Subject: Delivery robots for our wards

Our hospital group wants self-driving delivery robots with three open trays, to take medicines and instruments from the pharmacy and sterile store to the wards. Nurses walk these rounds today. We need 200 a year. We'll run them ourselves, and our own technicians will repair them.

Each tray carries 10 kg. It must take two instrument cases, each 350 x 160 mm and 160 mm high, loaded from either side, and they must stay on board when the robot stops hard. Staff choose the ward at the robot, standing.

It works indoors among patients, at up to 1.2 m/s, for 8 hours on a charge. Fully loaded, it has to climb ramps of 5 degrees, hold there without power, and cross 10 mm thresholds. Some routes pass open stairs, and floors are often wet. Anyone nearby must be able to stop it by hand, and a porter must be able to push a stopped robot aside.

It must turn on the spot in an aisle of 750 mm. Our parking bays allow 550 mm length, 460 mm width and 1,350 mm height. Empty, it may weigh 50 kg. The outside is wiped with disinfectant every day.

Our wall docks are already installed. Each has two level contacts, one above the other, 22 mm apart, with their middle 58 mm above the floor. They stand 40 mm out from the wall and supply 29.2 V at 5 A. An infrared beacon marks the dock. A robot may arrive 30 mm off centre. Our service kit has two USB type A plugs and a 12 V plug of 5.5 x 2.1 mm.

Technicians must reach the battery, the drive wheels and the electronics with hand tools, without taking the upper trays off.

---

**What the route asks of the robot**

I budget 46 kg for the robot and 30 kg of goods, so 76 kg in all. On 5 degrees the slope pulls with 76 x 9.81 x sin 5° = 65 N. With 2% rolling resistance (15 N) the drive needs 80 N. I take wet floors as friction 0.3.

**1. Three trays between a column and two posts**

The heavy parts sit in a low base. A front column carries the head, two rear posts carry a handle, and the trays lie between them, open at both sides.

Trays cantilevered from the column would be simpler. The steel spine inside it, a 60 x 20 x 2 tube, would be strong enough: two loaded trays give 42 N m, and 42,400 / 2,089 mm³ = 20 MPa, against a yield of 235. But the top tray's rear edge would dip about 2 mm and bounce at every threshold. Porters need a handle anyway, so its posts carry the rear of the trays.

Each upper tray rests on a folded aluminium support. Its weakest section is a flat neck of 78 x 2 mm near the posts. With all 98 N right over it, 98 x 48 x 361 / 409 = 4.2 N m gives 80 MPa, against a yield of about 190.

Trays are 240 apart. Between a rim and the support above, 186 mm stay free for a 160 mm case. A lengthwise divider leaves 188 mm on each side.

**2. Grip that grows with the load**

On each side a milled aluminium rocker carries the drive wheel 40 mm ahead of its pivot and a caster behind it, which trails at 93 mm. The tyre takes 93 / 133 = 70% of the pivot's load. Two more casters stand in front. I estimate 121 N on each tyre empty. Full trays add 294 x 144.5 / 230 x 0.70 / 2 = 65 N, which makes 186 N.

Spring-loaded wheels press equally hard empty or full. To match 2 x 186 N they would take 372 of the empty robot's 451 N, and leave 79 N on four casters under a tall body.

The pivot is 75 mm high, so a braking force F shifts 75 F / 133 from the rear casters to the tyres. That makes up for part of the load that braking throws onto the front casters.

**3. Drive in 31 mm of room**

Between rocker and battery tunnel there are 31 mm, too little for a geared motor lying across. Hub motors need it only for their leads. Each wheel of 165 mm needs 80 x 0.0825 / 2 = 3.3 N m; the motor is rated at 5. The shaft carries 186 N at 31 mm from the rocker. Counting only a 12 mm round core, that is 34 MPa, before shocks.

A spring-applied brake of 6 N m in each motor holds 12 / 0.0825 = 145 N without current, against 65 N on the ramp.

**4. A tall body on rocking wheels**

On free rockers the empty body can tip back over their pivots. Its weight resists with 451 x 0.088 = 40 N m, less 3 for the wheels' own weight. The screen is 1.05 m above the pivots, so a push of 37 / 1.05 = 35 N would do it. A gas spring over each rocker's tail resists with 110 N at 60 mm, and the pair adds 13.2 / 1.05 = 13 N. They are set 0.75 mm clear on a level floor, so they take no load off the tyres there. Stronger ones would unload the tyres at the foot of a ramp. Dampers slow the return.

**5. Seeing people and stairs**

The lidar looks out through a 20 mm slot between two decks, held apart by four spacers. The slot ends at the rear corners, and all leads from the lower bay rise in that blind sector.

Two front beams dip 12 degrees and meet the floor 890 mm ahead of the casters. Braking on a wet floor, the loaded tyres carry an estimated 311 N: 311 x 0.3 / 76 = 1.2 m/s², so the robot stops from 1.2 m/s in about 0.72 m, with 0.1 s to react. On slopes, and near the stairs on its map, it keeps to 0.5 m/s. Two rear beams look straight down, as little as 41 mm behind the rear casters' axles; a backing speed that lets it stop within that must still be set.

The bumper moves 6 mm and works two switches. It only reports a touch at creeping speed. It leads the collar by at least 7 mm, as the collar's front corners have a radius of 85 mm and the column's foot is narrow enough to stand between them. With 40 mm the corners would stand up to 12 mm ahead of the bumper at 180 mm off centre.

**6. Surfaces that can be wiped**

Collar, column and trays are welded 2 mm aluminium, powder coated. The base has formed ABS covers, which follow its round corners; metal over the electronics would also shield the two antennas there. No cable runs outside.

**7. Power, dock and stopping**

The pack holds 25.6 x 24 = 614 Wh; at 60 W that is 10.2 hours, and 8.2 once it has aged by 20%. One of 20 Ah would start at 8.5, and 6% of ageing would use up its margin. The 32 cells of 6 Ah, 33 mm across and 71 high, stand 8 x 4 and take 264 x 132 x 71 of the case's 280 x 150 x 85 mm. Two brass strips, 100 mm long and 22 apart, meet the dock. They lie 14 mm inside the rear outline, within the contacts' 40.

One stop button faces up behind the head. It can't be seen from far ahead, so a second one sits on the head's front, above the screen. Either opens one loop that feeds contactor, brakes and the driver's enable input.

A sprung button on the head's back lifts the brakes while it is held. Fed from that loop, it would fail with the robot switched off, stopped or flat. So it has a small battery of its own, which the pack keeps charged: 25.6 x 0.6 = 15 Wh, over an hour for two brakes of 6 W. The 7 inch touchscreen's middle is 1,126 mm up, so staff can choose the ward standing.

Leads pass both decks through grommets, and four climb inside the spine. Each motor has its own plug. On the two base boards, different kinds of lead have different plugs.

**Making 200 a year**

- Base covers, bumper and head bezel: vacuum-formed ABS, routed. Single-sided tools suit the volume; walls need draft.
- Decks, brackets, battery box: laser-cut sheet, folded where needed.
- Collar, column, trays: laser cut, rolled and TIG welded.
- Posts and spine: sawn tube, drilled in jigs.
- Rockers: milled 6061-T6, with both bushes in one reamed bore.
- Handle and stop pod: sintered PA12, since they are hollow and intricate.
- Bought: hub motors, casters, gas springs, dampers, batteries, lidar, camera, servo driver, computer, touchscreen and switches.

**Assembly**

1. Fit springs, dampers, buffers, spacers and front casters to the floor plate.
2. Build both rockers on their shaft and bracket; screw these on from below.
3. Add bumper, battery box and charging strips.
4. Add middle deck with sensors, then upper deck with spine and electronics.
5. Fit bulkhead and posts; lower the welded collar and column over the spine.
6. Fit upper trays, handle and head.
7. Slide on the upper shell, close the hatch with the bottom tray, then fit rear cover, skirt and black panel.
8. Slide in the battery, fit its rear stops and close the door.

**Service**

- Battery: four door screws and two stop screws.
- Electronics: four screws free the bottom tray, which covers the hatch.
- Drive wheel: eight screws free one half of the skirt. With the robot propped up, the rocker comes off after one plug and one clip.

**Check against the brief**

- Size: met, 486 x 410 x 1,225 mm, with the rear sensor, in a bay of 550 x 460 x 1,350.
- Turning: met. The bumper's corners sweep 633 mm of the aisle's 750.
- Mass: to be weighed. The estimate is 46 kg, and the rollers add more, against 50 allowed.
- Trays: met for 10 kg and for both cases; rims stand 28 mm above the floor. They hold the cases in a hard stop: tipping one takes 350 / 160 = 2.2 g, beyond the tyres' grip.
- Speed: met, 139 rpm gives 1.2 m/s.
- Patients in its way: not shown. Lidar and camera must stop it; their blind spots and reliability have to be worked out.
- Ramp: torque and holding force met; grip on wet ramps to be tested. Empty, a start from rest at a ramp's foot may need a dry floor. The gas springs' preload and clearance must be recalculated for that before release.
- Thresholds: to be tested. A tyre on 10 mm uses about 6 of the rocker's 8 degrees. From rest, the front casters need about 250 N to mount a square edge, and wet tyres grip with 372 x 0.3 = 112 N, so a safe approach speed has to be found.
- Stairs: to be tested; 0.72 m against 0.89. Slicker floors could use that up, so it keeps to 0.5 m/s near stairs too. Backing isn't shown.
- 8 hours: to be tested. A new pack gives 10.2 if 60 W holds, and one aged by 20% still gives 8.2. Nonstop at full speed and load it won't hold: the bought units take 42 W and the wheels 15 x 1.2 = 18 W, before losses. The duty behind it needs a sum. The case can't grow, as the bumper's leads rise just ahead. Whether the BMS fits in it beside the cells must be checked with the pack's maker.
- Dock and service plugs: met. The strips allow 44 mm off centre, against 30.
- Stopping by hand: met from behind. From ahead it stays open until the rollers are in: a hard push on the front button can tip the empty robot, as said below.
- Pushing aside: met, against about 15 N of rolling resistance, while the button on the head's back is held, also with the robot switched off, stopped or flat.
- Disinfectant: to be tested on ABS and coating. Slot and vents must not be sprayed.
- Repair access: met.

One need is missed: standing firm when someone leans on it. A lasting push on the screen leans the empty robot back onto its buffers from about 45 N, and may overturn it from about 50 N when its rear casters point forward. On the front stop button, 1.2 m up, about 42 N and 47 N do the same. Fixed rollers behind those casters must catch it; how far back they must stand for someone leaning on the screen or striking the front stop button has to be worked out and tested. The dock's wall leaves them 40 - 14 = 26 mm behind the rear outline, or more if the strips move back too, within the bay's 550 mm.

**Tips too easily**

The rollers aren't in the model that follows yet. They hold up its release.

design.py (build123d, millimetres) builds the pieces and their assembly, and ends with product, the parts list, where each made piece names the folder of its shop programs. Its other words: bodies: what moves as one, the first standing still; joins: how the copies of a body hold; joints: a tree, each at 0 in the pose drawn; stops: copies that meet at the end of a range; followers: pushed along until they touch; rolls: how it runs on the floor; springs: their two ends; cables: drawn only; order: each copy with the way it comes from, and how far; show: about six seconds of the product at work; along: threaded on before the wire is fixed; carries: the load of its use; yearly: how many are made in a year; spec: the ratings, loads, sizes and flows of such a product; turn: leaves its place by turning; drives: what moves each axis; tools: tool points with their payload. Part 1 of 4:

FILE: design.py
"""Hospital delivery robot with three open trays. The front is -x, the left side -y."""

import functools
import math

from build123d import *


SIDES = (-1, 1)


def both(points):
    """Each (x, y) on the left side, then on the right."""
    return [(x, side * y) for x, y in points for side in SIDES]


def grid(centre, along, across):
    """The four holes of a rectangular pattern."""
    return [(centre[0] + i * along / 2, centre[1] + j * across / 2) for i in SIDES for j in SIDES]


# Holes by thread size
CLEAR = {3: 3.4, 4: 4.5, 5: 5.5, 6: 6.6, 8: 9}
WIDE = {4: 5.5, 5: 6.5, 6: 7}  # in plastic covers and across folds
CLINCH_HOLE, CLINCH_M6_HOLE, STANDOFF_HOLE, STANDOFF_HEIGHT, WASHER, NYLON_WASHER = 5.4, 8.75, 4.2, 8, 0.5, 0.8
RIVET_NUT = {5: (7, 11, 5), 6: (9, 14, 6.5)}  # hole, length, plain length ahead of the thread
PANEL_HOLE = 22.3  # IEC 60947-5-1 panel hole
SHEET, PLATE, WALL = 2, 4, 3
EDGE_BREAK = 0.3  # on the cut edges of sheet that a hand meets; chamfered or tumbled, and not drawn

# Base covers
FRONT, REAR, FRONT_BOW, FRONT_CORNER, REAR_CORNER = -230, 222, 1500, 82, 72
DRAFT, COVER_EDGE = 1.5, 6
SLOPE = math.tan(math.radians(DRAFT))
SKIRT_HALF, SKIRT_Z, SLOT_Z, SLOT_END = 194, 30, 228, 165
LEDGE_Z, HUMP_Z, PANEL_TOP = SLOT_Z - 1, 247, SLOT_Z - 3  # the skirt is skimmed to height; the black panel has room to form thick
SKIRT_OPEN_HALF, SKIRT_OPEN_REAR = 157, 198
BULGE_Y, BULGE_LENGTH, BULGE_TOP, BULGE_CORNER, BULGE_DEPTH, BULGE_SLOPE = 205, 216, 168, 62, 24, 50
SHELL_HALF, SHELL_Z, SHELL_TOP, SHELL_GAP = 197, 248, 381, 1.5
# The covers go on last: the skirt's halves from the sides, the upper shell from the front
SPLIT, COVER_X, COVER_HALF, COVER_CORNER, SKIRT_LUG = 1, 160, 180, 2.1, (24, 9, 26)  # the lug's width, and its reach above and below its screw
COVER_SCREWS, COVER_SPACER = [(side * 112, 310) for side in SIDES], 8
SHELL_SCREWS, SHELL_INSERT, SHELL_RIB, KEY_NOTCH = both([(-130, 172), (140, 172)]), (5.5, 9, 0.8), 14, (30, 10)
SKIRT_SCREW_X, SKIRT_SCREW_Y, SKIRT_SCREW_Z = -120, 95, 45
PANEL_Z, PANEL_HALF, PANEL_BACK, SEAM = 124, 141, -176, 0.8
PANEL_SCREW_ANGLE, PANEL_SCREW_Z, BEAM_AT, BEAM_SLOT = 2.5, 140, (88, 175), (26, 14)
WINDOW, WINDOW_CORNER, WINDOW_X = (104, 34, 1.5), 9, -225
LIGHT_X, LIGHT_Z, LIGHT_SLOT, LIGHT_ANGLE, LIGHT_SEAT = -170, 215, (60, 10), 23, 64
LIGHT_BOARD = (60, 13)
BUMPER_FRONT, BUMPER_HALF, BUMPER_CORNER, BUMPER_END = -241, 201, 88, -142
BUMPER_Z, BUMPER_TOP, BUMPER_FALL, BUMPER_GAP, BUMPER_ROUND = 28, 111, 19, 2, 12
BUMPER_KNEE_X, BUMPER_END_Z = -200, 99

# Collar, column, trays, posts
COLLAR_REAR, COLLAR_CORNER, COLLAR_NOSE, COLLAR_TOP = 243, 40, 85, 453  # round front corners keep the collar 7 behind the bumper
COLLAR_LIP, LIP_GAP, COLUMN_RIB = (240, 12), 1.3, (20, 300, 5)
PORT_X, USB_Z, USB_PITCH, JACK_Z = -110, (421, 436), 30, 404
COLUMN_BACK, COLUMN_TOP, WAIST_HALF, WAIST_Z, FLARE_RADIUS, FOOT_RADIUS = -200, 1038, 50, 845, 1750, 25  # the foot stands between the collar's front corners
OVAL_Z, OVAL_LENGTH, OVAL_WIDTH, OVAL_GROOVE, OVAL_BRIDGE = 737, 374, 60, (3, 1), 6
TRAY_FRONT, TRAY_REAR, TRAY_HALF, TRAY_CORNER, TRAY_HEIGHT, TRAY_PITCH = -199, 208, 191, 45, 30, 240
GASKET, GASKET_GAP, GASKET_INSET, GASKET_WIDTH = 3, 2, 3, 10
TRAY_Z = [COLLAR_TOP + GASKET_GAP + k * TRAY_PITCH for k in range(3)]
TRAY_SCREWS, TRAY_SPACER = both([(-180, 20), (188, 20)]), (10, 4.3)
SUPPORT_HALF, SUPPORT_HEAD, SUPPORT_DEPTH, SUPPORT_SCREW, SUPPORT_KEY_HOLE = 45, 45, 24, 15, 10
POST_X, POST_Y, POST_DEPTH, POST_WIDTH, POST_Z, POST_TOP = 209, 80, 25, 40, 388, 994
POST_HOLES = [507 + k * TRAY_PITCH / 2 for k in range(4)] + [z - 45 for z in TRAY_Z[1:]]
POST_BOLTS, POST_PINS, POST_PIN = (402, 432), ((-12, 395), (12, 434)), (5, 10)
POST_PLAY, POST_SEAL, SEAL_SQUEEZE, SPINE_SEAL = 2, (37, 54), 1.2, 4
FRAME_HALF = POST_Y + POST_WIDTH / 2
HANDLE_TOP, HANDLE_CORNER, HANDLE_SCREW_Z = 1018, 23, 986

# Head: x across, y up the screen, z from the screen backward
HEAD_X, HEAD_Z, HEAD_TILT = -231, 1038, 7
HEAD_WIDTH, HEAD_HEIGHT, HEAD_DEPTH, HEAD_CORNER, HEAD_EDGE, HEAD_RIM, HEAD_DRAFT = 228, 190, 48, 30, 5, 0.8, 3  # drafted for a raised forming tool
GLASS, LCD, SCREEN_UP = (176, 114, 1.5), (165, 100, 6), 89
BRACKET_DEPTH, BRACKET_SCREWS, HEAD_SPACER = 23, grid((0, 108), 190, 84), 18
HEAD_BOSS_D, INSERT_HOLE = 14, (5, 8)
DISPLAY_AT, DISPLAY_BOARD, SPEAKER_AT, RELEASE_HOLE = (0, 92), (100, 60), (-55, 138), (58, 140)
POD, POD_TOP, STOP_REACH, STOP_LEAD_UP, POD_SCREWS = (52, 48, 65), 170, 46, 158, [(side * 19.5, 161) for side in SIDES]
FRONT_STOP_UP = 166
DISPLAY_HOLES = grid((0, 0), 90, 50)

# Chassis
FLOOR_Z, FLOOR_FRONT, FLOOR_REAR, FLOOR_HALF, TAB_WIDTH = 95, -208, 206, 180, 20
FLOOR_TOP = FLOOR_Z + PLATE
LIDAR_DECK, DECK_FRONT, SLOT_SPACER, SPACER_D = 3, -196, 20, 12
SPACER_LENGTH = SLOT_Z - FLOOR_TOP
DECK_Z = SLOT_Z + LIDAR_DECK + SLOT_SPACER
DECK_TOP = DECK_Z + PLATE
SPACERS = both([(-112, 110), (188, 90)])
HARNESS_X, HARNESS_SLOT, FLOOR_HOLE_X, FLOOR_HOLE_D = 150, (130, 28), -143, 24
LEAD_HOLE_AT, LEAD_HOLE_D, KEY_HOLE = (192, 107), 12, 12
SPINE_X, SPINE_DEPTH, SPINE_WIDTH, SPINE_TOP, SPINE_SCREW_Y, SPINE_ENTRY_Z, SPINE_ENTRY_D = -212, 20, 60, 1072, 15, 345, 24
FOOT, FOOT_BOLTS, GUSSET, GUSSET_Y = 6, grid((-150, 0), 50, 100), (88, 130), 22
SPINE_Z, SPINE_REAR, LUG_REACH, LUG_TOP = DECK_TOP + FOOT, SPINE_X + SPINE_DEPTH / 2, 32, COLLAR_TOP - SHEET - GASKET_GAP
COLUMN_SCREW_Z, HEAD_SCREW_Z = 520, 1056
SUPPORT_SCREW_Z = [z - SUPPORT_SCREW for z in TRAY_Z[1:]]
SPINE_NUTS = [(side * SPINE_SCREW_Y, z) for z in (COLUMN_SCREW_Z, *SUPPORT_SCREW_Z, HEAD_SCREW_Z) for side in SIDES]
BULKHEAD, BULKHEAD_FLANGE, BULKHEAD_SCREWS = 4, 35, both([(188, 55)])
FAN_Z, FAN_SIZE, FAN_DEPTH, FAN_PITCH = 320, 60, 15, 50
CONTROLS_Y, CONTROLS_Z, CONTROLS_PITCH, PANEL_NUT = 72, 331, 38, (26, 4)
CONTROLS = grid((0, CONTROLS_Z), 2 * CONTROLS_Y, CONTROLS_PITCH)[:3]  # fuse, main switch, charge socket

# Drive and suspension. On each side a rocker joins drive wheel and rear caster; the tyre takes two thirds of the load on its pivot.
AXLE_X, TRACK, WHEEL_D, TYRE_WIDTH, RIM_D, SHAFT_D, SHAFT_FLATS, SHAFT_END = 50, 340, 165, 45, 136, 15, 12, 111
PIVOT_X, PIVOT_Z, ARM_Y, ARM_WIDTH, SWING = 90, 75, 125, 27.5, (-8, 6)  # a high pivot lets braking press the tyre down
ARM_REACH, AXLE_RISE = AXLE_X - PIVOT_X, WHEEL_D / 2 - PIVOT_Z
CAP_LENGTH, CAP_THICK, CAP_PITCH, CLAMP_GAP, CAP_THREAD, CAP_DRILL = 48, 10, 32, 0.5, 16, 19
LEAD_WAY, LEAD_Y = CAP_LENGTH + 20, 88  # axle cap and motor lead rise through a notch in floor plate and battery box
PIVOT_D, PIVOT_PLAY, PIVOT_GROOVE, PIVOT_TIP, END_PLAY = 16, 0.04, (12, 1.4), 3, 0.35
BUSH_D, BUSH_LENGTH, BUSH_FLANGE = 18, 12, (24, 1)
CHEEK_Y, CLIP_Y = (ARM_Y + way * (ARM_WIDTH / 2 + BUSH_FLANGE[1] + END_PLAY) for way in SIDES)
CHEEK_LENGTH, CHEEK_DROP, PIVOT_SCREWS = 50, 16, grid((PIVOT_X, 0), 34, 130)
BUFFER_LEVERS, BUFFER_D, BUFFER_HEIGHT = (-110, 83), 20, 10
# A gas spring over each tail holds the body's nose down. Its nuts set it 0.75 clear on a level floor, so that it takes no load off the tyre there.
# A damper rides on each rocker's nose, and lets the body down slowly.
GAS_LEVER, GAS_LENGTH, GAS_STROKE = 60, 55, 10
DAMPER_LEVER, DAMPER_LENGTH, DAMPER_STROKE, DAMPER_REACH = -88, 95, 25, 28.5
STRUT_Z, STRUT_D, STRUT_NUT, STRUT_ROD, STRUT_GUIDE, STRUT_PISTON = FLOOR_Z - 5.5, 16, (19, 5), 6, 12, (9, 4)
PLUG_Y, PLUG_D, PLUG_BOOT, PLUG_HALF, TIE_BASE = 58, 18, (12, 8), 29, 3.5  # the motors' plugs lie on the battery box
CASTER_AT, CASTER_D, CASTER_TRAIL, CASTER_PITCH, CASTER_PLATE = (-160, 126), 75, 20, 48, 2.5
REAR_CASTER_AT, REAR_CASTER_D, REAR_CASTER_TRAIL, REAR_CASTER_TOP, STEM = (168, ARM_Y), 50, 15, 62, (8, 12)
CASTERS, REAR_CASTERS = both([CASTER_AT]), both([REAR_CASTER_AT])
CASTER_NECK, REAR_CASTER_NECK = FLOOR_Z - 8, REAR_CASTER_TOP - 4
LEAD_IN = 0.5

# Bumper guides and switches
BUMPER_TRAVEL, GUIDE_Y, GUIDE_Z, GUIDE_D, GUIDE_LENGTH = 6, 60, 81, 8, 70
GUIDE_SLOT = (9.8, 8.3)  # wider than high, so that one corner of the bumper can go in alone
CARRIER_X = FLOOR_FRONT - BUMPER_TRAVEL
CARRIER, BOSS_D, BOSS_HOLE = 3, 25, (7, 13)
BOSS_AT, BUMPER_STOP_AT = (CARRIER_X - CARRIER, GUIDE_Y, GUIDE_Z), (CARRIER_X - 0.5, 106, FLOOR_Z - 3)
BLOCK, BLOCK_PITCH = (40, 36, 25), 24
BLOCK_X = CARRIER_X + GUIDE_LENGTH - BLOCK[0] / 2
RETURN_D, RETURN_WIRE, RETURN_COILS, RETURN_FITTED, RETURN_FREE = 11, 0.8, 8, GUIDE_LENGTH - BLOCK[0], 42
SWITCH_X, SWITCH_Y, SWITCH, SWITCH_PITCH, SWITCH_GAP = -185, 25, (20, 28, 16), 20, 1
PANEL_STOP_WIDTH, PANEL_STOP_HEEL, PANEL_STOP_HOLES = 18, 30, (42, 52)

# Battery, rear door, sensors and electronics
BATTERY_X, BATTERY, BATTERY_PLAY, BATTERY_SOCKET = 35, (280, 150, 85), 3, (35, 51)
PAD, PAD_Z, PAD_GAP, BAR_Y, BAR_WIDTH, BAR_TONGUE, BAR_SCREW_Z = (18, 50, 10), 53, 7, 65, 20, (12, 3.5), 100
BAR_REACH, BOX_SCREWS = BATTERY[0] / 2 + PAD_GAP, grid((BATTERY_X, 0), 240, 182)
DOOR_Z, DOOR, DOORWAY_HALF, DOORWAY_TOP, DOOR_SCREWS = 154, (212, 136), 82, 211, grid((0, 0), 190, 96)
STRIP, STRIP_Z, STRIP_GAP, STRIP_PITCH, STRIP_BLOCK, STRIP_BLOCK_Y = (100, 12, 6), 58, 22, 70, (162, 54, 6), 70
STRIP_SCREWS, STRIP_MIDDLES = grid((0, 0), STRIP_PITCH, STRIP_GAP), both([(0, STRIP_GAP / 2)])
SLEEVE, SLEEVE_HOLE, RING, RING_BARREL = (8, 4.3, 10), 10, (8, 0.8), (4, 16)  # screw, terminal, sleeve and strip clamp metal to metal, clear of the block
DOCK_EYE_Y, DOCK_EYE_Z, DOCK_EYE_HOLE, SONAR_Z = 42, 233, 8.5, 417
CLIFF, CLIFF_PITCH, CLIFF_WINDOW = (35, 18, 12), 28, (20, 10)
# The front beams meet the floor 890 ahead of the casters, and outside their track. From 1.2 m/s, with 0.1 s to react, the loaded robot stops
# in 530 on dry tile and in 720 on wet (friction 0.3). On a slope, which its inertial unit tells, it keeps to 0.5 m/s, and stops in 400 on wet tile. Near the stairs on its map it keeps to 0.5 m/s too.
CLIFF_Y, CLIFF_DIP, CLIFF_SPLAY, CLIFF_FOLD, CLIFF_DROP = 80, 12, 10, 10, 43
REAR_CLIFF_RADIUS, REAR_CLIFF_ANGLE = 26, 35
LIDAR_X, LIDAR_Z, LIDAR_D, LIDAR_HEIGHT, LIDAR_PITCH = -145, 206, 76, 41, 44
CAMERA_X, CAMERA_Z, CAMERA, CAMERA_PITCH = -192, 160, (90, 25, 25), 45
SENSOR_HALF, SENSOR_WING, SENSOR_SCREWS = 30, 102, both([(-150, 89), (-124, 89)])
DRIVER_AT, COMPUTER_AT, UNIT_PITCH, CONTACTOR_AT, CONTACTOR_PITCH = (92, -118), (92, 118), (140, 70), (40, -20), 56
DRIVER_HEIGHT, COMPUTER_HEIGHT, CONTACTOR_HEIGHT, UNIT_FLANGE, SOCKET_HEIGHT = 31, 40, 42, 3, 6
RESISTOR_AT, RESISTOR_HOLES, RESISTOR_TAG = (40, 30), grid((0, 0), 39.7, 21.4)[::3], (33, 8)  # Arcol HS50
RESERVE_AT, RESERVE, RESERVE_PITCH = (-46, 15), (66, 54, 34), 68  # the battery that lifts the brakes
POWER_AT, POWER_BOARD, CONTROL_AT, CONTROL_BOARD, LAMINATE = (-46, -95), (100, 110), (-46, 110), (100, 80), 1.6
POWER_HOLES, CONTROL_HOLES = (grid((0, 0), length - 10, width - 10) for length, width in (POWER_BOARD, CONTROL_BOARD))
BOARD_Z = DECK_Z + STANDOFF_HEIGHT
POWER_PLUGS = {"battery": (37, 37), "drive": (37, 25), "pack": (37, -8), "dock": (37, -22), "cord": (37, -37),
               "computer": (-32, 49), "head": (-22, 49), "fan": (-12, 49), "jack": (-2, 49), "reserve": (9, 49), "link": (-30, -16),
               "stop": (-33, -49), "release": (-19, -49), "left brake": (-7, -49), "right brake": (2, -49), "coil": (14, -49), "driver": (27, -49)}
CONTROL_PLUGS = {"link": (-29, -34), "left light": (-14, -34), "right light": (-5, -34), "battery": (8, -34), "can": (20, -34), "computer": (32, -34),
                 "left bumper": (-34, 34), "right bumper": (-25, 34), "left rear cliff": (-14, 34), "right rear cliff": (11, 34), "left cliff": (22, 34), "right cliff": (33, 34),
                 "left dock": (44, 21), "right dock": (44, 1), "sonar": (-43, 21)}
DRIVER_PLUGS = {"left motor": (45, 5), "right motor": (20, 35), "supply": (-20, 35), "can": (-45, 5), "chopper": (0, 35), "enable": (-45, -26)}
COMPUTER_PLUGS = {"lidar": (45, -35), "camera": (20, -35), "supply": (-10, -35), "head": (-45, -35), "controller": (-45, -10),
                  "usb 1": (-45, 15), "usb 2": (-45, 35), "left antenna": (0, 0), "right antenna": (45, 30)}
ANTENNA_X, ANTENNA_Z = 60, 345


def facing(origin, normal, x_dir=None):
    """A place whose z points along normal."""
    return Plane(origin, x_dir or ((0, 1, 0) if abs(normal[0]) > 0.9 else (1, 0, 0)), normal).location


def side_wall(side, x, z):
    """A place on the outside of the skirt's side."""
    return facing((x, side * (SKIRT_HALF - (z - SKIRT_Z) * SLOPE), z), (0, side, SLOPE))


def rear_wall(y, z):
    """A place on the outside of the skirt's rear."""
    return facing((REAR - (z - SKIRT_Z) * SLOPE, y, z), (1, 0, SLOPE))


def on_bow(side):
    """A place on the floor under the skirt's bowed front, its x square to the bow."""
    return Pos(FRONT + FRONT_BOW, 0) * Rot(0, 0, -side * PANEL_SCREW_ANGLE) * Pos(-FRONT_BOW, 0)


UP, DOWN, AHEAD, BEHIND, RIGHT = (0, 0, 1), (0, 0, -1), (-1, 0, 0), (1, 0, 0), (0, 1, 0)
FLIP = Rot(180, 0, 0)
ON, UNDER = (Align.CENTER, Align.CENTER, Align.MIN), (Align.CENTER, Align.CENTER, Align.MAX)
TILT_SIN, TILT_COS = math.sin(math.radians(HEAD_TILT)), math.cos(math.radians(HEAD_TILT))
HEAD = facing((HEAD_X, 0, HEAD_Z), (TILT_COS, 0, -TILT_SIN))
DOOR_AT, STRIPS_AT = rear_wall(0, DOOR_Z), rear_wall(0, STRIP_Z)
DOCK_EYES = [rear_wall(s * DOCK_EYE_Y, DOCK_EYE_Z) for s in SIDES]
PANEL_SCREWS = [on_bow(s) * facing(((PANEL_SCREW_Z - SKIRT_Z) * SLOPE, 0, PANEL_SCREW_Z), (-1, 0, SLOPE)) for s in SIDES]
STOP_AT = facing((0, POD_TOP, HEAD_DEPTH + STOP_REACH), (0, 1, 0), (0, 0, 1))  # in the head
FRONT_STOP_AT = facing((0, FRONT_STOP_UP, 0), DOWN)  # in the head, above the screen
CLIFF_TABS = [Pos(-SENSOR_HALF, s * CLIFF_Y, SLOT_Z - LIDAR_Z - SHEET / 2) * Rot(0, 0, -s * CLIFF_SPLAY) for s in SIDES]  # on the sensor bracket
CLIFF_SEAT = Pos(-CLIFF_FOLD, 0) * Rot(0, -CLIFF_DIP, 0) * facing((-SHEET / 2, 0, -CLIFF_DROP), AHEAD)
REAR_CLIFFS = [Pos(COLLAR_REAR - COLLAR_CORNER, s * (TRAY_HALF - COLLAR_CORNER)) * Rot(0, 0, s * REAR_CLIFF_ANGLE - 90) * Pos(0, REAR_CLIFF_RADIUS) for s in SIDES]
CLIFF_HOLES = [(s * CLIFF_PITCH / 2, 0) for s in SIDES]
SKIRT_SCREWS = [side_wall(s, SKIRT_SCREW_X, SKIRT_SCREW_Z) for s in SIDES] + [rear_wall(s * SKIRT_SCREW_Y, SKIRT_SCREW_Z) for s in SIDES]
STRIP_BLOCK_SCREWS = [rear_wall(s * STRIP_BLOCK_Y, STRIP_Z) for s in SIDES]
HEAD_SCREWS = [facing((SPINE_REAR + PLATE, s * SPINE_SCREW_Y, HEAD_SCREW_Z), BEHIND) for s in SIDES]
CORNER_Y = SKIRT_HALF - FRONT_CORNER
CORNER_X = FRONT + FRONT_BOW - math.sqrt((FRONT_BOW - FRONT_CORNER) ** 2 - CORNER_Y**2)
LIGHT_BACK = Rot(0, 0, LIGHT_ANGLE) * facing((0, LIGHT_SEAT, 0), RIGHT)


# Outlines that several pieces share


def plan(half, inset=0, front=FRONT, corner=FRONT_CORNER):
    """The base from above: a bowed front, straight sides and round corners."""
    half, rear, bow = half - inset, REAR - inset, FRONT_BOW - inset
    shoulder = front + FRONT_BOW - math.sqrt(bow**2 - half**2)
    with BuildSketch() as outline:
        with BuildLine():
            ThreePointArc((shoulder, half), (front + inset, 0), (shoulder, -half))
            Polyline((shoulder, -half), (rear, -half), (rear, half), (shoulder, half))
        make_face()
        fillet(outline.vertices().group_by(Axis.X)[0], corner - inset)
        fillet(outline.vertices().group_by(Axis.X)[-1], REAR_CORNER - inset)
    return outline.sketch


def rounded(*corners):
    """A polygon through (x, y) or (x, y, corner radius)."""
    points = [c[:2] for c in corners]
    turn = sum(a[0] * b[1] - a[1] * b[0] for a, b in zip(points, points[1:] + points[:1]))
    with BuildSketch() as outline:
        Polygon(*(points if turn > 0 else points[::-1]), align=None)
        for x, y, radius in (c for c in corners if len(c) == 3 and c[2]):
            fillet(outline.vertices().sort_by_distance((x, y, 0))[0], radius)
    return outline.sketch


def oblong(x0, x1, half, radius=0, nose=None):
    """The corners at x0 can have a radius of their own."""
    nose = nose or radius
    return rounded((x0, -half, nose), (x1, -half, radius), (x1, half, radius), (x0, half, nose))


def folded(thickness, *line):
    """The section of a sheet along its middle line, folded with an inner radius of one thickness."""
    points = [Vector(p) for p in line]
    ways = [(b - a).normalized() for a, b in zip(points, points[1:])]
    faces = {-1: [], 1: []}
    for point, before, after in zip(points, ways[:1] + ways, ways + ways[-1:]):
        mitre = Vector(UP).cross(before + after) * (thickness / 2 / (1 + before.dot(after)))
        turn = before.cross(after).Z
        for side, face in faces.items():
            corner = point + mitre * side
            face.append((corner.X, corner.Y, 0 if abs(turn) < 1e-9 else thickness * (1 if turn * side > 0 else 2)))
    return rounded(*faces[-1], *faces[1][::-1])


def hoop(x0, x1, radius, nose=None):
    """A strip rolled round a tray's width; its butt weld lies behind the right post."""
    with BuildSketch() as outline:
        add(oblong(x0, x1, TRAY_HALF, radius, nose))
        add(oblong(x0 + SHEET, x1 - SHEET, TRAY_HALF - SHEET, radius - SHEET, (nose or radius) - SHEET), mode=Mode.SUBTRACT)
        with Locations((x1, POST_Y)):
            Rectangle(4 * SHEET, 0.2, mode=Mode.SUBTRACT)  # the weld fills this gap
    return outline.sketch


def circles(points, d):
    with BuildSketch() as holes:
        with Locations(*points):
            Circle(d / 2)
    return holes.sketch


def crown(body):
    """The edges between a cover's top and its walls."""
    top = [e for f in body.faces() if f.normal_at().Z > 0.3 for e in f.edges()]
    return [e for e in top if sum(e.is_same(other) for other in top) == 1]


# Base covers


@functools.cache
def skirt_body(inset=0, bottom=SKIRT_Z):
    """The skirt as a solid, or the room inside it."""
    shift, low, high = inset / 2, LEDGE_Z - inset, HUMP_Z - inset
    flare = BULGE_DEPTH * math.tan(math.radians(BULGE_SLOPE)) - inset / math.cos(math.radians(BULGE_SLOPE))
    with BuildPart() as body:
        extrude(Plane.XY.offset(bottom) * plan(SKIRT_HALF, inset + (bottom - SKIRT_Z) * SLOPE), SHELL_Z - bottom, taper=DRAFT)
        slot = rounded((-300, low), (SLOT_END + shift, low, 10 + inset), (SLOT_END + 14 + shift, high, 10 - inset), (300, high), (300, 300), (-300, 300))
        extrude(Plane.XZ * slot, 300, both=True, mode=Mode.SUBTRACT)
        fillet(crown(body.part), COVER_EDGE - inset)
        for side in SIDES:  # raised panels over the wheels
            with BuildSketch(Plane(side_wall(side, AXLE_X, SKIRT_Z)).offset(BULGE_Y - SKIRT_HALF - BULGE_DEPTH)):
                RectangleRounded(BULGE_LENGTH + 2 * flare, 2 * (BULGE_TOP - SKIRT_Z + flare), BULGE_CORNER + flare)
            panel = extrude(amount=BULGE_DEPTH - inset, taper=BULGE_SLOPE, mode=Mode.PRIVATE)
            add(panel.fillet(16 - inset, panel.faces().sort_by(Axis((0, 0, 0), (0, side, 0)))[-1].edges()))
        split(bisect_by=Plane.XY.offset(bottom))
    return body.part


def panel_outline(inset=0):
    """The black panel from the front."""
    low, wide, z = PANEL_HALF - inset, SKIRT_OPEN_HALF - inset, PANEL_Z + inset
    return rounded((-wide, 260), (-wide, 205, 40), (-low, z, 20 - inset), (low, z, 20 - inset), (wide, 205, 40), (wide, 260))


def skirt_opening():
    return oblong(FRONT - 40, SKIRT_OPEN_REAR, SKIRT_OPEN_HALF, 40)


def light_slot():
    with BuildSketch() as slot:
        with Locations((LIGHT_X, LIGHT_Z)):
            SlotOverall(*LIGHT_SLOT)
    return slot.sketch


def doorway():
    """Closed by the rear door and, below it, by the strip block."""
    return rounded((-DOORWAY_HALF, SKIRT_Z - 16), (DOORWAY_HALF, SKIRT_Z - 16), (DOORWAY_HALF, DOORWAY_TOP, 5), (-DOORWAY_HALF, DOORWAY_TOP, 5))


def bumper_seam(gap):
    """From the side: the bumper's falling top and rounded end, or the skirt's opening round them."""
    return rounded((-300, 0), (BUMPER_END + gap, 0), (BUMPER_END + gap, BUMPER_END_Z + gap, BUMPER_ROUND + gap),
                   (BUMPER_KNEE_X, BUMPER_TOP + gap, 200), (-300, BUMPER_TOP + gap))


def skirt_holes():
    """Places and diameter of each kind of hole."""
    return [(SKIRT_SCREWS, WIDE[4]), ([DOOR_AT * Pos(*p) for p in DOOR_SCREWS], RIVET_NUT[5][0]), (DOCK_EYES, DOCK_EYE_HOLE)]


@functools.cache
def make_right_skirt():
    with BuildPart() as skirt:
        add(skirt_body())
        add(skirt_body(WALL, SKIRT_Z - 10), mode=Mode.SUBTRACT)
        extrude(Plane.XY.offset(SLOT_Z - 8) * skirt_opening(), 40, mode=Mode.SUBTRACT)
        extrude(Plane.YZ.offset(PANEL_BACK) * panel_outline(), -80, mode=Mode.SUBTRACT)
        extrude(Plane.XZ * bumper_seam(BUMPER_GAP), 300, both=True, mode=Mode.SUBTRACT)
        extrude(Plane.XZ * light_slot(), 300, both=True, mode=Mode.SUBTRACT)
        extrude(Plane.YZ.offset(FLOOR_REAR) * doorway(), 40, mode=Mode.SUBTRACT)  # battery doorway
        for places, d in skirt_holes():
            with Locations(*places):
                Hole(d / 2, 2 * WALL)
        split(bisect_by=Plane.XZ.offset(-SPLIT / 2), keep=Keep.BOTTOM)
    return skirt.part


def make_left_skirt():
    return mirror(make_right_skirt(), Plane.XZ)


def make_skirt_lug():  # cemented behind the skirt's front end, and clamped by the black panel's screw
    width, up, down = SKIRT_LUG
    with BuildPart() as lug:
        with BuildSketch():
            with Locations((0, (down - up) / 2)):
                RectangleRounded(width, up + down, 2)
            Circle(WIDE[4] / 2, mode=Mode.SUBTRACT)
        extrude(amount=WALL)
    return lug.part


@functools.cache
def shell_body(inset=0, top=SHELL_TOP):
    with BuildPart() as body:
        extrude(Plane.XY.offset(top) * plan(SHELL_HALF, inset - (top - SHELL_TOP) * SLOPE), SHELL_Z + inset - top, taper=DRAFT)
        fillet(body.edges().group_by(Axis.Z)[0], COVER_EDGE - inset)
    return body.part


def shell_opening():
    return oblong(-188, SKIRT_OPEN_REAR, 160, 40)


def shell_vents():
    with BuildSketch() as vents:
        with Locations((0, FAN_Z)), GridLocations(0, 12, 1, 6):
            SlotOverall(70, 5)
    return vents.sketch


def control_openings():
    with BuildSketch() as openings:
        with Locations((-CONTROLS_Y, CONTROLS_Z)):
            SlotOverall(2 * CONTROLS_PITCH, CONTROLS_PITCH, rotation=90)
        with Locations(CONTROLS[2]):
            Circle(CONTROLS_PITCH / 2)
    return openings.sketch


def cover_seam(grow, radius=0):
    """From above: the share of the formed tub that becomes the rear cover."""
    return oblong(COVER_X - grow, REAR + 10, COVER_HALF + grow, radius)


def shell_tub():
    with BuildPart() as shell:
        add(shell_body())
        split(bisect_by=Plane.XY.offset(SHELL_TOP - SHELL_GAP), keep=Keep.BOTTOM)
        add(shell_body(WALL, SHELL_TOP + 10), mode=Mode.SUBTRACT)
        extrude(Plane.XY.offset(SHELL_Z) * shell_opening(), 2 * WALL, both=True, mode=Mode.SUBTRACT)
    return shell.part


def make_upper_shell():
    with BuildPart() as shell:
        add(shell_tub())
        extrude(cover_seam(SPLIT / 2, COVER_CORNER), SHELL_TOP, mode=Mode.SUBTRACT)
        extrude(Plane.XY.offset(SHELL_Z) * circles(SHELL_SCREWS, SHELL_INSERT[0]), 2 * WALL, both=True, mode=Mode.SUBTRACT)
    return shell.part


def make_rear_cover():
    with BuildPart() as cover:
        add(shell_tub())
        extrude(cover_seam(-SPLIT / 2), SHELL_TOP, mode=Mode.INTERSECT)
        for openings in (shell_vents(), control_openings(), circles(COVER_SCREWS, WIDE[4])):
            extrude(Plane.YZ.offset(FLOOR_REAR) * openings, 40, mode=Mode.SUBTRACT)
    return cover.part


def make_shell_rib():  # stiffens the shell's rim, and passes a push on it to the collar's lip
    with BuildPart() as rib:
        Box(COLLAR_LIP[0], SHELL_RIB, WALL, align=ON)
    return rib.part


@functools.cache
def bumper_body(inset=0, bottom=BUMPER_Z):
    """The bumper as a solid that runs on past its ends; its top falls toward the sides."""
    top, end = BUMPER_TOP - inset, BUMPER_END + 22
    with BuildPart() as body:
        outline = plan(BUMPER_HALF, inset + (bottom - BUMPER_Z) * SLOPE, BUMPER_FRONT, BUMPER_CORNER)
        extrude(Plane.XY.offset(bottom) * outline, BUMPER_TOP + 10 - bottom, taper=DRAFT)
        with BuildSketch(Plane.XZ):
            with BuildLine():
                start = 2 * BUMPER_FRONT - end
                ThreePointArc((end, top - BUMPER_FALL), (BUMPER_FRONT, top), (start, top - BUMPER_FALL))
                Polyline((start, top - BUMPER_FALL), (start, 0), (end, 0), (end, top - BUMPER_FALL))
            make_face()
        extrude(amount=300, both=True, mode=Mode.INTERSECT)
        fillet([e for e in crown(body.part) if e.center().X < end - 1], 5 - inset)
    return body.part


def bumper_opening():
    return plan(SKIRT_HALF + 1.5, 0, FRONT + 10, BUMPER_CORNER - 10)


def bumper_offcut():
    with BuildSketch() as offcut:
        add(oblong(BUMPER_END - 2 * BUMPER_ROUND, 0, BUMPER_TOP))
        add(bumper_seam(0), mode=Mode.SUBTRACT)
    return offcut.sketch


def make_bumper():
    with BuildPart() as bumper:
        add(bumper_body())
        extrude(Plane.XZ * bumper_offcut(), 300, both=True, mode=Mode.SUBTRACT)
        add(bumper_body(WALL, BUMPER_Z - 10), mode=Mode.SUBTRACT)
        extrude(bumper_opening(), SLOT_Z, mode=Mode.SUBTRACT)
    return bumper.part


@functools.cache
def panel_body(inset=0):
    """The black panel as a solid that runs on past its edges: flush with the skirt, and sloping back to the middle deck."""
    bottom, top, back = PANEL_Z - 10, PANEL_TOP - inset, PANEL_BACK + 30
    brow = DECK_FRONT + inset * (math.sqrt(2) - 1)
    with BuildPart() as body:
        extrude(Plane.XY.offset(bottom) * plan(SKIRT_HALF, inset + (bottom - SKIRT_Z) * SLOPE), SHELL_Z - bottom, taper=DRAFT)
        side = rounded((brow - 50, 0), (back + 30, 0), (back, top, 8), (brow, top, 8 - inset), (brow - 50, top - 50))
        extrude(Plane.XZ * side, 300, both=True, mode=Mode.INTERSECT)
    return body.part


WINDOW_AT = facing((WINDOW_X, 0, CAMERA_Z), AHEAD)


def window_outline(grow):
    with BuildSketch(Plane(WINDOW_AT)) as outline:
        RectangleRounded(WINDOW[0] + 2 * grow, WINDOW[1] + 2 * grow, WINDOW_CORNER + grow)
    return outline.sketch


def sensor_notch():
    return oblong(DECK_FRONT + 4, 0, SENSOR_WING + 6, 6)


def beam_slots():
    with BuildSketch() as slots:  # for the cliff sensors
        with Locations((0, BEAM_AT[1])), GridLocations(2 * BEAM_AT[0], 0, 2, 1):
            SlotOverall(*BEAM_SLOT)
    return slots.sketch


def make_front_panel():
    with BuildPart() as panel:
        add(panel_body())
        extrude(Plane.YZ.offset(PANEL_BACK) * panel_outline(SEAM), -100, mode=Mode.INTERSECT)
        add(panel_body(WALL), mode=Mode.SUBTRACT)
        extrude(Plane.XY.offset(PANEL_TOP) * sensor_notch(), 2 * WALL, both=True, mode=Mode.SUBTRACT)
        extrude(Plane.YZ.offset(PANEL_BACK) * beam_slots(), -100, mode=Mode.SUBTRACT)
        with Locations(*PANEL_SCREWS):
            Hole(WIDE[4] / 2, 2 * WALL)
        extrude(window_outline(0.4), 10, mode=Mode.SUBTRACT)  # the camera's window lies in a rebate
        extrude(window_outline(-4), -10, mode=Mode.SUBTRACT)
    return panel.part


def make_camera_window():
    with BuildPart() as window:
        with BuildSketch():
            RectangleRounded(*WINDOW[:2], WINDOW_CORNER)
        extrude(amount=WINDOW[2])
    return window.part


def make_light_lens():
    """About the centre of the skirt's front corner; turned over, it fits the other side."""
    outside = FRONT_CORNER - (LIGHT_Z - SKIRT_Z) * SLOPE
    with BuildPart() as flange:
        with Locations(LIGHT_BACK):
            Box(*LIGHT_BOARD, 20, align=ON)
        Cylinder(outside - WALL - 0.25, 20, mode=Mode.INTERSECT)
    with BuildPart() as lens:
        with BuildSketch(Plane.XZ):
            with Locations((LIGHT_X - CORNER_X, 0)):
                SlotOverall(LIGHT_SLOT[0] - 0.5, LIGHT_SLOT[1] - 0.5)
        extrude(amount=-100)
        Cylinder(outside + 0.5, 20, mode=Mode.INTERSECT)
        split(bisect_by=Plane(LIGHT_BACK))
        add(flange.part)
        with Locations(LIGHT_BACK):  # room for the lamps
            Box(LIGHT_BOARD[0] - 10, LIGHT_BOARD[1] - 3, 2.5, align=ON, mode=Mode.SUBTRACT)
    return lens.part


def make_rear_door():
    with BuildPart() as door:
        with BuildSketch():
            RectangleRounded(*DOOR, 12)
            add(circles(DOOR_SCREWS, WIDE[5]), mode=Mode.SUBTRACT)
        extrude(amount=WALL)
    return door.part


def make_strip_block():
    with BuildPart() as block:
        with BuildSketch():
            RectangleRounded(*STRIP_BLOCK[:2], 3)
            add(circles(STRIP_SCREWS, CLEAR[4]), mode=Mode.SUBTRACT)
            add(circles(STRIP_MIDDLES, SLEEVE_HOLE), mode=Mode.SUBTRACT)
            with GridLocations(2 * STRIP_BLOCK_Y, 0, 2, 1):
                Circle(WIDE[4] / 2, mode=Mode.SUBTRACT)
        extrude(amount=STRIP_BLOCK[2])
    return block.part


def make_charging_strip():
    with BuildPart() as strip:
        with BuildSketch():
            SlotOverall(*STRIP[:2])
            with GridLocations(STRIP_PITCH / 2, 0, 3, 1):
                Circle(4 / 2, mode=Mode.SUBTRACT)
        extrude(amount=STRIP[2])
    return strip.part


# Collar, column and trays: 2 mm aluminium, TIG welded, dressed and powder coated


def key_notches():
    with BuildSketch() as notches:  # a driver reaches the upper shell's screws from the hatch
        with Locations(*[(x, y - math.copysign((KEY_NOTCH[0] - KEY_NOTCH[1]) / 2, y)) for x, y in SHELL_SCREWS]):
            SlotOverall(*KEY_NOTCH, rotation=90)
    return notches.sketch


def make_collar_floor():
    with BuildPart() as floor:
        with BuildSketch():
            add(oblong(FRONT, COLLAR_REAR, TRAY_HALF, COLLAR_CORNER, COLLAR_NOSE))
            add(plan(SHELL_HALF) & oblong(FRONT + 10, REAR, 300))  # the ledge over the upper shell
            add(oblong(COLUMN_BACK, POST_X + 2, 165, 50), mode=Mode.SUBTRACT)
            add(key_notches(), mode=Mode.SUBTRACT)
            add(oblong(SPINE_X - SPINE_DEPTH / 2 - 1, 0, SPINE_WIDTH / 2 + 2, 2), mode=Mode.SUBTRACT)
            with Locations(*both([(POST_X, POST_Y)])):
                RectangleRounded(2 * (POST_DEPTH + POST_PLAY), POST_WIDTH + 2 * POST_PLAY, 2, mode=Mode.SUBTRACT)
            with Locations(*REAR_CLIFFS):
                SlotOverall(*CLIFF_WINDOW, mode=Mode.SUBTRACT)
                with Locations(*CLIFF_HOLES):
                    Circle(CLEAR[3] / 2, mode=Mode.SUBTRACT)
        extrude(amount=SHEET)
    return floor.part


def make_collar_band():
    foot = SHELL_TOP + SHEET
    with BuildPart() as band:
        extrude(hoop(FRONT, COLLAR_REAR, COLLAR_CORNER, COLLAR_NOSE), COLLAR_TOP - SHEET - foot)
        with BuildSketch(Plane.XZ):  # service ports: two USB type A sockets and a DC jack
            with Locations(*[(PORT_X, z - foot) for z in USB_Z]):
                RectangleRounded(15, 7.5, 1)
                with GridLocations(USB_PITCH, 0, 2, 1):
                    Circle(CLEAR[3] / 2)
            with Locations((PORT_X, JACK_Z - foot)):
                Circle(8.3 / 2)
        extrude(amount=-300, mode=Mode.SUBTRACT)
        extrude(Plane.YZ * circles([(0, SONAR_Z - foot)], PANEL_HOLE), 300, mode=Mode.SUBTRACT)
    return band.part


def make_collar_top():
    with BuildPart() as top:
        with BuildSketch():
            add(oblong(FRONT, COLLAR_REAR, TRAY_HALF, COLLAR_CORNER, COLLAR_NOSE))
            add(oblong(-150, 170, 162, 12), mode=Mode.SUBTRACT)  # hatch under the bottom tray
            add(key_notches(), mode=Mode.SUBTRACT)
            add(circles(SPACERS[2:], KEY_HOLE), mode=Mode.SUBTRACT)  # for a key to the upper deck's rear screws
            add(circles(TRAY_SCREWS, WIDE[4]), mode=Mode.SUBTRACT)
            with Locations((SPINE_X, 0)):
                RectangleRounded(SPINE_DEPTH + 1.5, SPINE_WIDTH + 1.5, 1, mode=Mode.SUBTRACT)
            with Locations(*both([(POST_X + POST_DEPTH / 2, POST_Y)])):
                RectangleRounded(POST_DEPTH + 2 * POST_PLAY, POST_WIDTH + 2 * POST_PLAY, 3 + POST_PLAY, mode=Mode.SUBTRACT)
        extrude(amount=SHEET)
    return top.part


def make_collar_lip():  # backs the rim of the upper shell
    with BuildPart() as lip:
        Box(*COLLAR_LIP, SHEET, align=ON)
    return lip.part


def make_post_seal():  # closes the play round a post from below
    with BuildPart() as seal:
        with BuildSketch():
            RectangleRounded(*POST_SEAL, 5)
            RectangleRounded(POST_DEPTH - 2 * SEAL_SQUEEZE, POST_WIDTH - 2 * SEAL_SQUEEZE, 3 - SEAL_SQUEEZE, mode=Mode.SUBTRACT)
        extrude(amount=GASKET)
    return seal.part


def make_spine_seal():
    """Drawn free. Stuck under the collar's top, it hugs the spine, and the lug squeezes it by a third."""
    with BuildPart() as seal:
        with BuildSketch():
            add(oblong(SPINE_X - SPINE_DEPTH / 2 - SPINE_SEAL, SPINE_REAR + LUG_REACH, SPINE_WIDTH / 2 + SPINE_SEAL, 5))
            add(circles(TRAY_SCREWS[:2], TRAY_SPACER[0]), mode=Mode.SUBTRACT)
            with Locations((SPINE_X, 0)):
                RectangleRounded(SPINE_DEPTH - 2 * SEAL_SQUEEZE, SPINE_WIDTH - 2 * SEAL_SQUEEZE, 3 - SEAL_SQUEEZE, mode=Mode.SUBTRACT)
        extrude(amount=GASKET)
    return seal.part


def make_tray_gasket():
    """Seals the hatch. Drawn free; the bottom tray squeezes it by a third."""
    with BuildPart() as gasket:
        with BuildSketch():
            for inset, mode in ((GASKET_INSET, Mode.ADD), (GASKET_INSET + GASKET_WIDTH, Mode.SUBTRACT)):
                add(oblong(TRAY_FRONT + inset, TRAY_REAR - inset, TRAY_HALF - inset, TRAY_CORNER - inset), mode=mode)
        extrude(amount=GASKET)
    return gasket.part


# The slope of the column's sides: on the collar, where the foot's blend meets the flare, and at the top
FOOT_ANGLE, BLEND_ANGLE, TOP_ANGLE = (math.degrees(math.asin(rise / radius)) for rise, radius in (
    (-FOOT_RADIUS, FOOT_RADIUS + SHEET), (COLLAR_TOP + FOOT_RADIUS - WAIST_Z, FLARE_RADIUS - FOOT_RADIUS), (COLUMN_TOP - WAIST_Z, FLARE_RADIUS + SHEET)))
BLEND_Y = WAIST_HALF + FLARE_RADIUS - (FLARE_RADIUS - FOOT_RADIUS) * math.cos(math.radians(BLEND_ANGLE))
COLUMN_INSIDE = COLUMN_BACK - FRONT - 2 * SHEET


def column_outline():
    """The column from the front, above the collar."""
    blend, flare = Vector(BLEND_Y, FOOT_RADIUS), Vector(WAIST_HALF + FLARE_RADIUS, WAIST_Z - COLLAR_TOP)
    toe, knee = (blend - Vector(FOOT_RADIUS, 0).rotate(Axis.Z, -angle) for angle in (FOOT_ANGLE, BLEND_ANGLE))
    top = Vector(flare.X - math.sqrt(FLARE_RADIUS**2 - (COLUMN_TOP - WAIST_Z) ** 2), COLUMN_TOP - COLLAR_TOP)
    with BuildSketch() as outline:
        with BuildLine():
            Polyline(top, (0, top.Y), (0, 0), (toe.X, 0), toe)
            RadiusArc(toe, knee, FOOT_RADIUS)
            RadiusArc(knee, top, FLARE_RADIUS)
        make_face()
        mirror(about=Plane.YZ)
    return outline.sketch


def oval_line(side):
    """The middle of one half of the oval groove."""
    radius, straight, end = (OVAL_WIDTH - OVAL_GROOVE[0]) / 2, (OVAL_LENGTH - OVAL_WIDTH) / 2, (OVAL_BRIDGE + OVAL_GROOVE[0]) / 2
    middle, tip = OVAL_Z - COLLAR_TOP, straight + math.sqrt(radius**2 - end**2)
    with BuildLine() as line:
        Line(*[(side * radius, middle + way * straight) for way in SIDES])
        for way in SIDES:
            TangentArc((side * radius, middle + way * straight), (side * end, middle + way * tip), tangent=(0, way))
    return line.wire()


def make_column_face():
    """The oval is a shallow groove that can be wiped, and the face stays closed."""
    with BuildPart() as face:
        extrude(column_outline(), SHEET)
        with BuildSketch():
            for side in SIDES:
                SlotArc(oval_line(side), OVAL_GROOVE[0])
        extrude(amount=OVAL_GROOVE[1], mode=Mode.SUBTRACT)
    return face.part


def make_column_rib():  # passes a push on the face to the spine
    with BuildPart() as rib:
        with BuildSketch():
            RectangleRounded(*COLUMN_RIB[:2], 3)
        extrude(amount=COLUMN_RIB[2])
    return rib.part


def make_column_back():
    with BuildPart() as back:
        extrude(column_outline(), SHEET)
        extrude(circles([(y, z - COLLAR_TOP) for y, z in SPINE_NUTS if z < COLUMN_TOP], WIDE[5]), SHEET, mode=Mode.SUBTRACT)
    return back.part


COLUMN_ROLLS = [(-1, FOOT_RADIUS, BLEND_ANGLE - FOOT_ANGLE), (1, FLARE_RADIUS, TOP_ANGLE - BLEND_ANGLE)]


def make_column_side():
    """A rolled strip: the foot's blend runs along -x, the flare along x."""
    with BuildPart() as side:
        for way, radius, angle in COLUMN_ROLLS:
            with BuildSketch(Plane.YZ):
                Rectangle(COLUMN_INSIDE, SHEET, align=(Align.CENTER, Align.MIN))
            revolve(axis=Axis((0, 0, radius + SHEET), (0, -way, 0)), revolution_arc=angle)
    return side.part


def make_tray_floor():
    with BuildPart() as floor:
        extrude(oblong(TRAY_FRONT, TRAY_REAR, TRAY_HALF, TRAY_CORNER), SHEET)
        extrude(circles(TRAY_SCREWS, WIDE[4]), SHEET, mode=Mode.SUBTRACT)
    return floor.part


def make_tray_rim():
    with BuildPart() as rim:
        extrude(hoop(TRAY_FRONT, TRAY_REAR, TRAY_CORNER), TRAY_HEIGHT - SHEET)
    return rim.part


def make_tray_divider():
    with BuildPart() as divider:
        Box(TRAY_REAR - TRAY_FRONT - 2 * SHEET - 0.2, TRAY_HEIGHT - SHEET, SHEET)
    return divider.part


def make_tray_support():
    middle, head = -SHEET / 2, POST_X - SUPPORT_HEAD
    with BuildPart() as support:
        ends = folded(SHEET, (COLUMN_BACK - middle, -SUPPORT_DEPTH), (COLUMN_BACK - middle, middle), (POST_X + middle, middle), (POST_X + middle, -SUPPORT_DEPTH))
        extrude(Plane.XZ * ends, FRAME_HALF, both=True)
        with BuildSketch():
            with Locations(*both([(head - 250, SUPPORT_HALF - 6 + 50)])):
                RectangleRounded(500, 100, 3)
        extrude(amount=-SUPPORT_DEPTH, mode=Mode.SUBTRACT)
        ribs = folded(SHEET, (-SUPPORT_HALF, -SUPPORT_DEPTH), (-SUPPORT_HALF, middle), (SUPPORT_HALF, middle), (SUPPORT_HALF, -SUPPORT_DEPTH))
        extrude(Plane.YZ.offset(COLUMN_BACK + 8) * ribs, head - COLUMN_BACK - 14)
        with Locations(*TRAY_SCREWS):
            Hole(CLINCH_HOLE / 2)
        for x, y in ((COLUMN_BACK, SPINE_SCREW_Y), (POST_X, POST_Y)):
            with Locations(*[facing((x, side * y, -SUPPORT_SCREW), BEHIND) for side in SIDES]):
                Hole(WIDE[5] / 2, 2 * SHEET)
        with Locations(*[facing((POST_X, side * SPINE_SCREW_Y, -SUPPORT_SCREW), BEHIND) for side in SIDES]):  # a long driver reaches the front screws
            Hole(SUPPORT_KEY_HOLE / 2, 2 * SHEET)
    return support.part

def make_post():
    with BuildPart() as post:
        with BuildSketch():
            RectangleRounded(POST_DEPTH, POST_WIDTH, 3)
            RectangleRounded(POST_DEPTH - 2 * SHEET, POST_WIDTH - 2 * SHEET, 1, mode=Mode.SUBTRACT)
        extrude(amount=POST_TOP - POST_Z)
        for y, z, d in post_holes():
            extrude(Plane.YZ * circles([(y, z - POST_Z)], d), -POST_DEPTH, mode=Mode.SUBTRACT)
    return post.part


def post_holes():
    rows = [(POST_HOLES + SUPPORT_SCREW_Z, RIVET_NUT[5][0]), (POST_BOLTS, RIVET_NUT[6][0]), ([HANDLE_SCREW_Z], CLEAR[4])]
    return [(0, z, d) for heights, d in rows for z in heights] + [(y, z, POST_PIN[0]) for y, z in POST_PINS]


def make_handle():
    rise, inner, haunch = HANDLE_TOP - POST_TOP, POST_Y - POST_WIDTH / 2 - 0.4, 24
    with BuildPart() as handle:
        with BuildSketch(Plane.YZ):
            add(rounded((-FRAME_HALF, 0), (FRAME_HALF, 0), (FRAME_HALF, rise, HANDLE_CORNER), (-FRAME_HALF, rise, HANDLE_CORNER)))
            Rectangle(2 * inner, haunch - 4, align=(Align.CENTER, Align.MAX))
            with Locations((0, -3 - 50)):
                RectangleRounded(2 * inner - 2, 100, haunch, mode=Mode.SUBTRACT)
        extrude(amount=POST_DEPTH / 2, both=True)
        fillet([e for f in handle.faces().filter_by(Axis.X) for e in f.edges() if e.center().Z > 0.1], 3)
        with BuildSketch():  # spigots into the posts
            with Locations(*both([(0, POST_Y)])):
                RectangleRounded(POST_DEPTH - 2 * SHEET - 0.4, POST_WIDTH - 2 * SHEET - 1.2, 2)
        extrude(amount=-22)
        chamfer(handle.edges().group_by(Axis.Z)[0], 1)
        core = rounded((-POST_Y - 12, -30), (-POST_Y + 12, -30), (-POST_Y + 12, WALL), (POST_Y - 12, WALL), (POST_Y - 12, -30), (POST_Y + 12, -30),
                       (POST_Y + 12, rise - WALL, 15), (-POST_Y - 12, rise - WALL, 15))
        extrude(Plane.YZ * core, POST_DEPTH / 2 - 4.5, both=True, mode=Mode.SUBTRACT)
        screws = Plane.YZ.offset(SHEET + 0.2 - POST_DEPTH / 2)
        spots = [(side * POST_Y, HANDLE_SCREW_Z - POST_TOP) for side in SIDES]
        extrude(screws * circles(spots, 11), 8)
        extrude(screws * circles(spots, 5), 8, mode=Mode.SUBTRACT)
    return handle.part


# Head


def head_outline(inset=0):
    with BuildSketch() as outline:
        with Locations((0, HEAD_HEIGHT / 2)):
            RectangleRounded(HEAD_WIDTH - 2 * inset, HEAD_HEIGHT - 2 * inset, HEAD_CORNER - inset)
    return outline.sketch


def head_body(inset=0, depth=HEAD_DEPTH):
    """The head as a solid, or the room inside it; it widens by its draft toward the back."""
    with BuildPart() as body:
        extrude(Plane.XY.offset(depth) * head_outline(inset - (depth - HEAD_DEPTH) * math.tan(math.radians(HEAD_DRAFT))), inset - depth, taper=HEAD_DRAFT)
        fillet(body.edges().group_by(Axis.Z)[0], HEAD_EDGE - inset)
        if not inset:
            fillet(body.edges().group_by(Axis.Z)[-1], HEAD_RIM)
    return body.part


def screen_opening():
    with BuildPart() as opening:
        with BuildSketch(Plane.XY.offset(GLASS[2])):
            with Locations((0, SCREEN_UP)):
                RectangleRounded(GLASS[0] + 1, GLASS[1] + 1, 4.5)
        extrude(amount=-WALL)
        with BuildSketch():
            with Locations((0, SCREEN_UP)):
                RectangleRounded(LCD[0] + 1.5, LCD[1] + 1.5, 1.6)
        extrude(amount=WALL)
    return opening.part


def neck_opening():
    """Where the column enters from below."""
    with BuildPart() as opening:
        with Locations((0, 3 * WALL, WALL + 0.5)):
            Box(124, 50, 28.5, align=(Align.CENTER, Align.MAX, Align.MIN))
    return opening.part


def make_head_boss():
    with BuildPart() as boss:
        Cylinder(HEAD_BOSS_D / 2, BRACKET_DEPTH - WALL, align=UNDER)
        Hole(INSERT_HOLE[0] / 2)
    return boss.part


def make_head_bezel():
    with BuildPart() as bezel:
        add(head_body())
        add(head_body(WALL, HEAD_DEPTH + 5), mode=Mode.SUBTRACT)
        add(screen_opening(), mode=Mode.SUBTRACT)
        add(neck_opening(), mode=Mode.SUBTRACT)
        extrude(circles([(0, FRONT_STOP_UP)], PANEL_HOLE), WALL, mode=Mode.SUBTRACT)
    return bezel.part


def make_head_back():
    with BuildPart() as back:
        with BuildSketch():
            add(head_outline(WALL + 0.5))
            add(circles(BRACKET_SCREWS, WIDE[4]), mode=Mode.SUBTRACT)
            add(circles(POD_SCREWS, CLEAR[4]), mode=Mode.SUBTRACT)
            add(circles([(0, STOP_LEAD_UP)], LEAD_HOLE_D), mode=Mode.SUBTRACT)
            add(circles([RELEASE_HOLE], PANEL_HOLE), mode=Mode.SUBTRACT)
            with Locations(SPEAKER_AT), GridLocations(0, 7, 1, 3):
                SlotOverall(22, 3, mode=Mode.SUBTRACT)
            with Locations((0, 40)), GridLocations(9, 0, 11, 1):
                SlotOverall(24, 3, rotation=90, mode=Mode.SUBTRACT)
        extrude(amount=WALL)
    return back.part


def make_stop_pod():
    """Holds the stop button upright, level with the head's top and so far behind it that a palm of 85 meets only the button."""
    width, height, depth = POD
    with BuildPart() as pod:
        for inset, mode in ((0, Mode.ADD), (WALL, Mode.SUBTRACT)):
            half, back = width / 2 - inset, HEAD_DEPTH + depth - inset
            outline = rounded((-half, HEAD_DEPTH), (half, HEAD_DEPTH), (half, back, 17 - inset), (-half, back, 17 - inset))
            extrude(Plane.XZ.offset(inset - POD_TOP) * outline, height - 2 * inset, mode=mode)
        with BuildSketch(Plane.XY.offset(HEAD_DEPTH)):  # two cheeks take the inserts, and keep the button's nut from turning
            with Locations((0, POD_SCREWS[0][1])):
                Rectangle(width - WALL, 14)
                Rectangle(PANEL_NUT[0] + 0.6, 14, mode=Mode.SUBTRACT)
        extrude(amount=STOP_REACH + 8)
        with Locations(Plane.XY.offset(HEAD_DEPTH)), Locations(*POD_SCREWS):
            Hole(INSERT_HOLE[0] / 2, INSERT_HOLE[1])
        with Locations(STOP_AT):
            Hole(PANEL_HOLE / 2, WALL)
    return pod.part


def make_screen_bracket():
    depth = BRACKET_DEPTH + PLATE / 2
    knee = (SPINE_REAR + PLATE / 2 - HEAD_X - depth * TILT_COS) / TILT_SIN
    with BuildPart() as bracket:
        extrude(Plane.YZ * folded(PLATE, (knee - 45 * TILT_COS, depth + 45 * TILT_SIN), (knee, depth), (65, depth)), SPINE_WIDTH / 2, both=True)
        with BuildSketch(Plane.XY.offset(BRACKET_DEPTH)):
            with Locations((0, 108)):
                RectangleRounded(206, 100, 8)
            with Locations((0, 154)):
                RectangleRounded(160, 60, 5, mode=Mode.SUBTRACT)
            add(circles(BRACKET_SCREWS, WIDE[4]), mode=Mode.SUBTRACT)
            with Locations(DISPLAY_AT), Locations(*DISPLAY_HOLES):
                Circle(STANDOFF_HOLE / 2, mode=Mode.SUBTRACT)
        extrude(amount=PLATE)
        with Locations(*[HEAD.inverse() * place for place in HEAD_SCREWS]):
            Hole(WIDE[5] / 2, 2 * PLATE)
    return bracket.part


# Chassis

CASTER_BOLTS = [p for caster in CASTERS for p in grid(caster, CASTER_PITCH, CASTER_PITCH)]
BUFFERS = both([(PIVOT_X + lever, ARM_Y) for lever in BUFFER_LEVERS])
GAS_SPRINGS, DAMPERS = (both([(PIVOT_X + lever, ARM_Y)]) for lever in (GAS_LEVER, DAMPER_LEVER))
BLOCK_SCREWS = both([(BLOCK_X, GUIDE_Y + s * BLOCK_PITCH / 2) for s in SIDES])
SWITCH_SCREWS = both([(SWITCH_X, SWITCH_Y + s * SWITCH_PITCH / 2) for s in SIDES])
PANEL_STOP_SCREWS = [tuple((on_bow(s) * Pos(x, 0)).position)[:2] for x in PANEL_STOP_HOLES for s in SIDES]
RESISTOR_SCREWS = [(RESISTOR_AT[0] + x, RESISTOR_AT[1] + y) for x, y in RESISTOR_HOLES]
POST_PIN_HOLES = [(s * POST_Y + y, z) for y, z in POST_PINS for s in SIDES]
UNIT_SCREWS = grid(DRIVER_AT, *UNIT_PITCH) + grid(COMPUTER_AT, *UNIT_PITCH) + [(CONTACTOR_AT[0] + s * CONTACTOR_PITCH / 2, CONTACTOR_AT[1]) for s in SIDES]
UNIT_SCREWS += [(RESERVE_AT[0], RESERVE_AT[1] + s * RESERVE_PITCH / 2) for s in SIDES]
STANDOFFS = [(at[0] + x, at[1] + y) for at, holes in ((POWER_AT, POWER_HOLES), (CONTROL_AT, CONTROL_HOLES)) for x, y in holes]


def skirt_tab(outside, root):
    """The section of a tab that is folded down along the inside of the skirt."""
    middle, low = FLOOR_Z + PLATE / 2, SKIRT_SCREW_Z - 9
    reach = outside - WALL - PLATE / 2 - 0.05
    return folded(PLATE, (root - 4, middle), (reach - (middle - SKIRT_Z) * SLOPE, middle), (reach - (low - SKIRT_Z) * SLOPE, low))
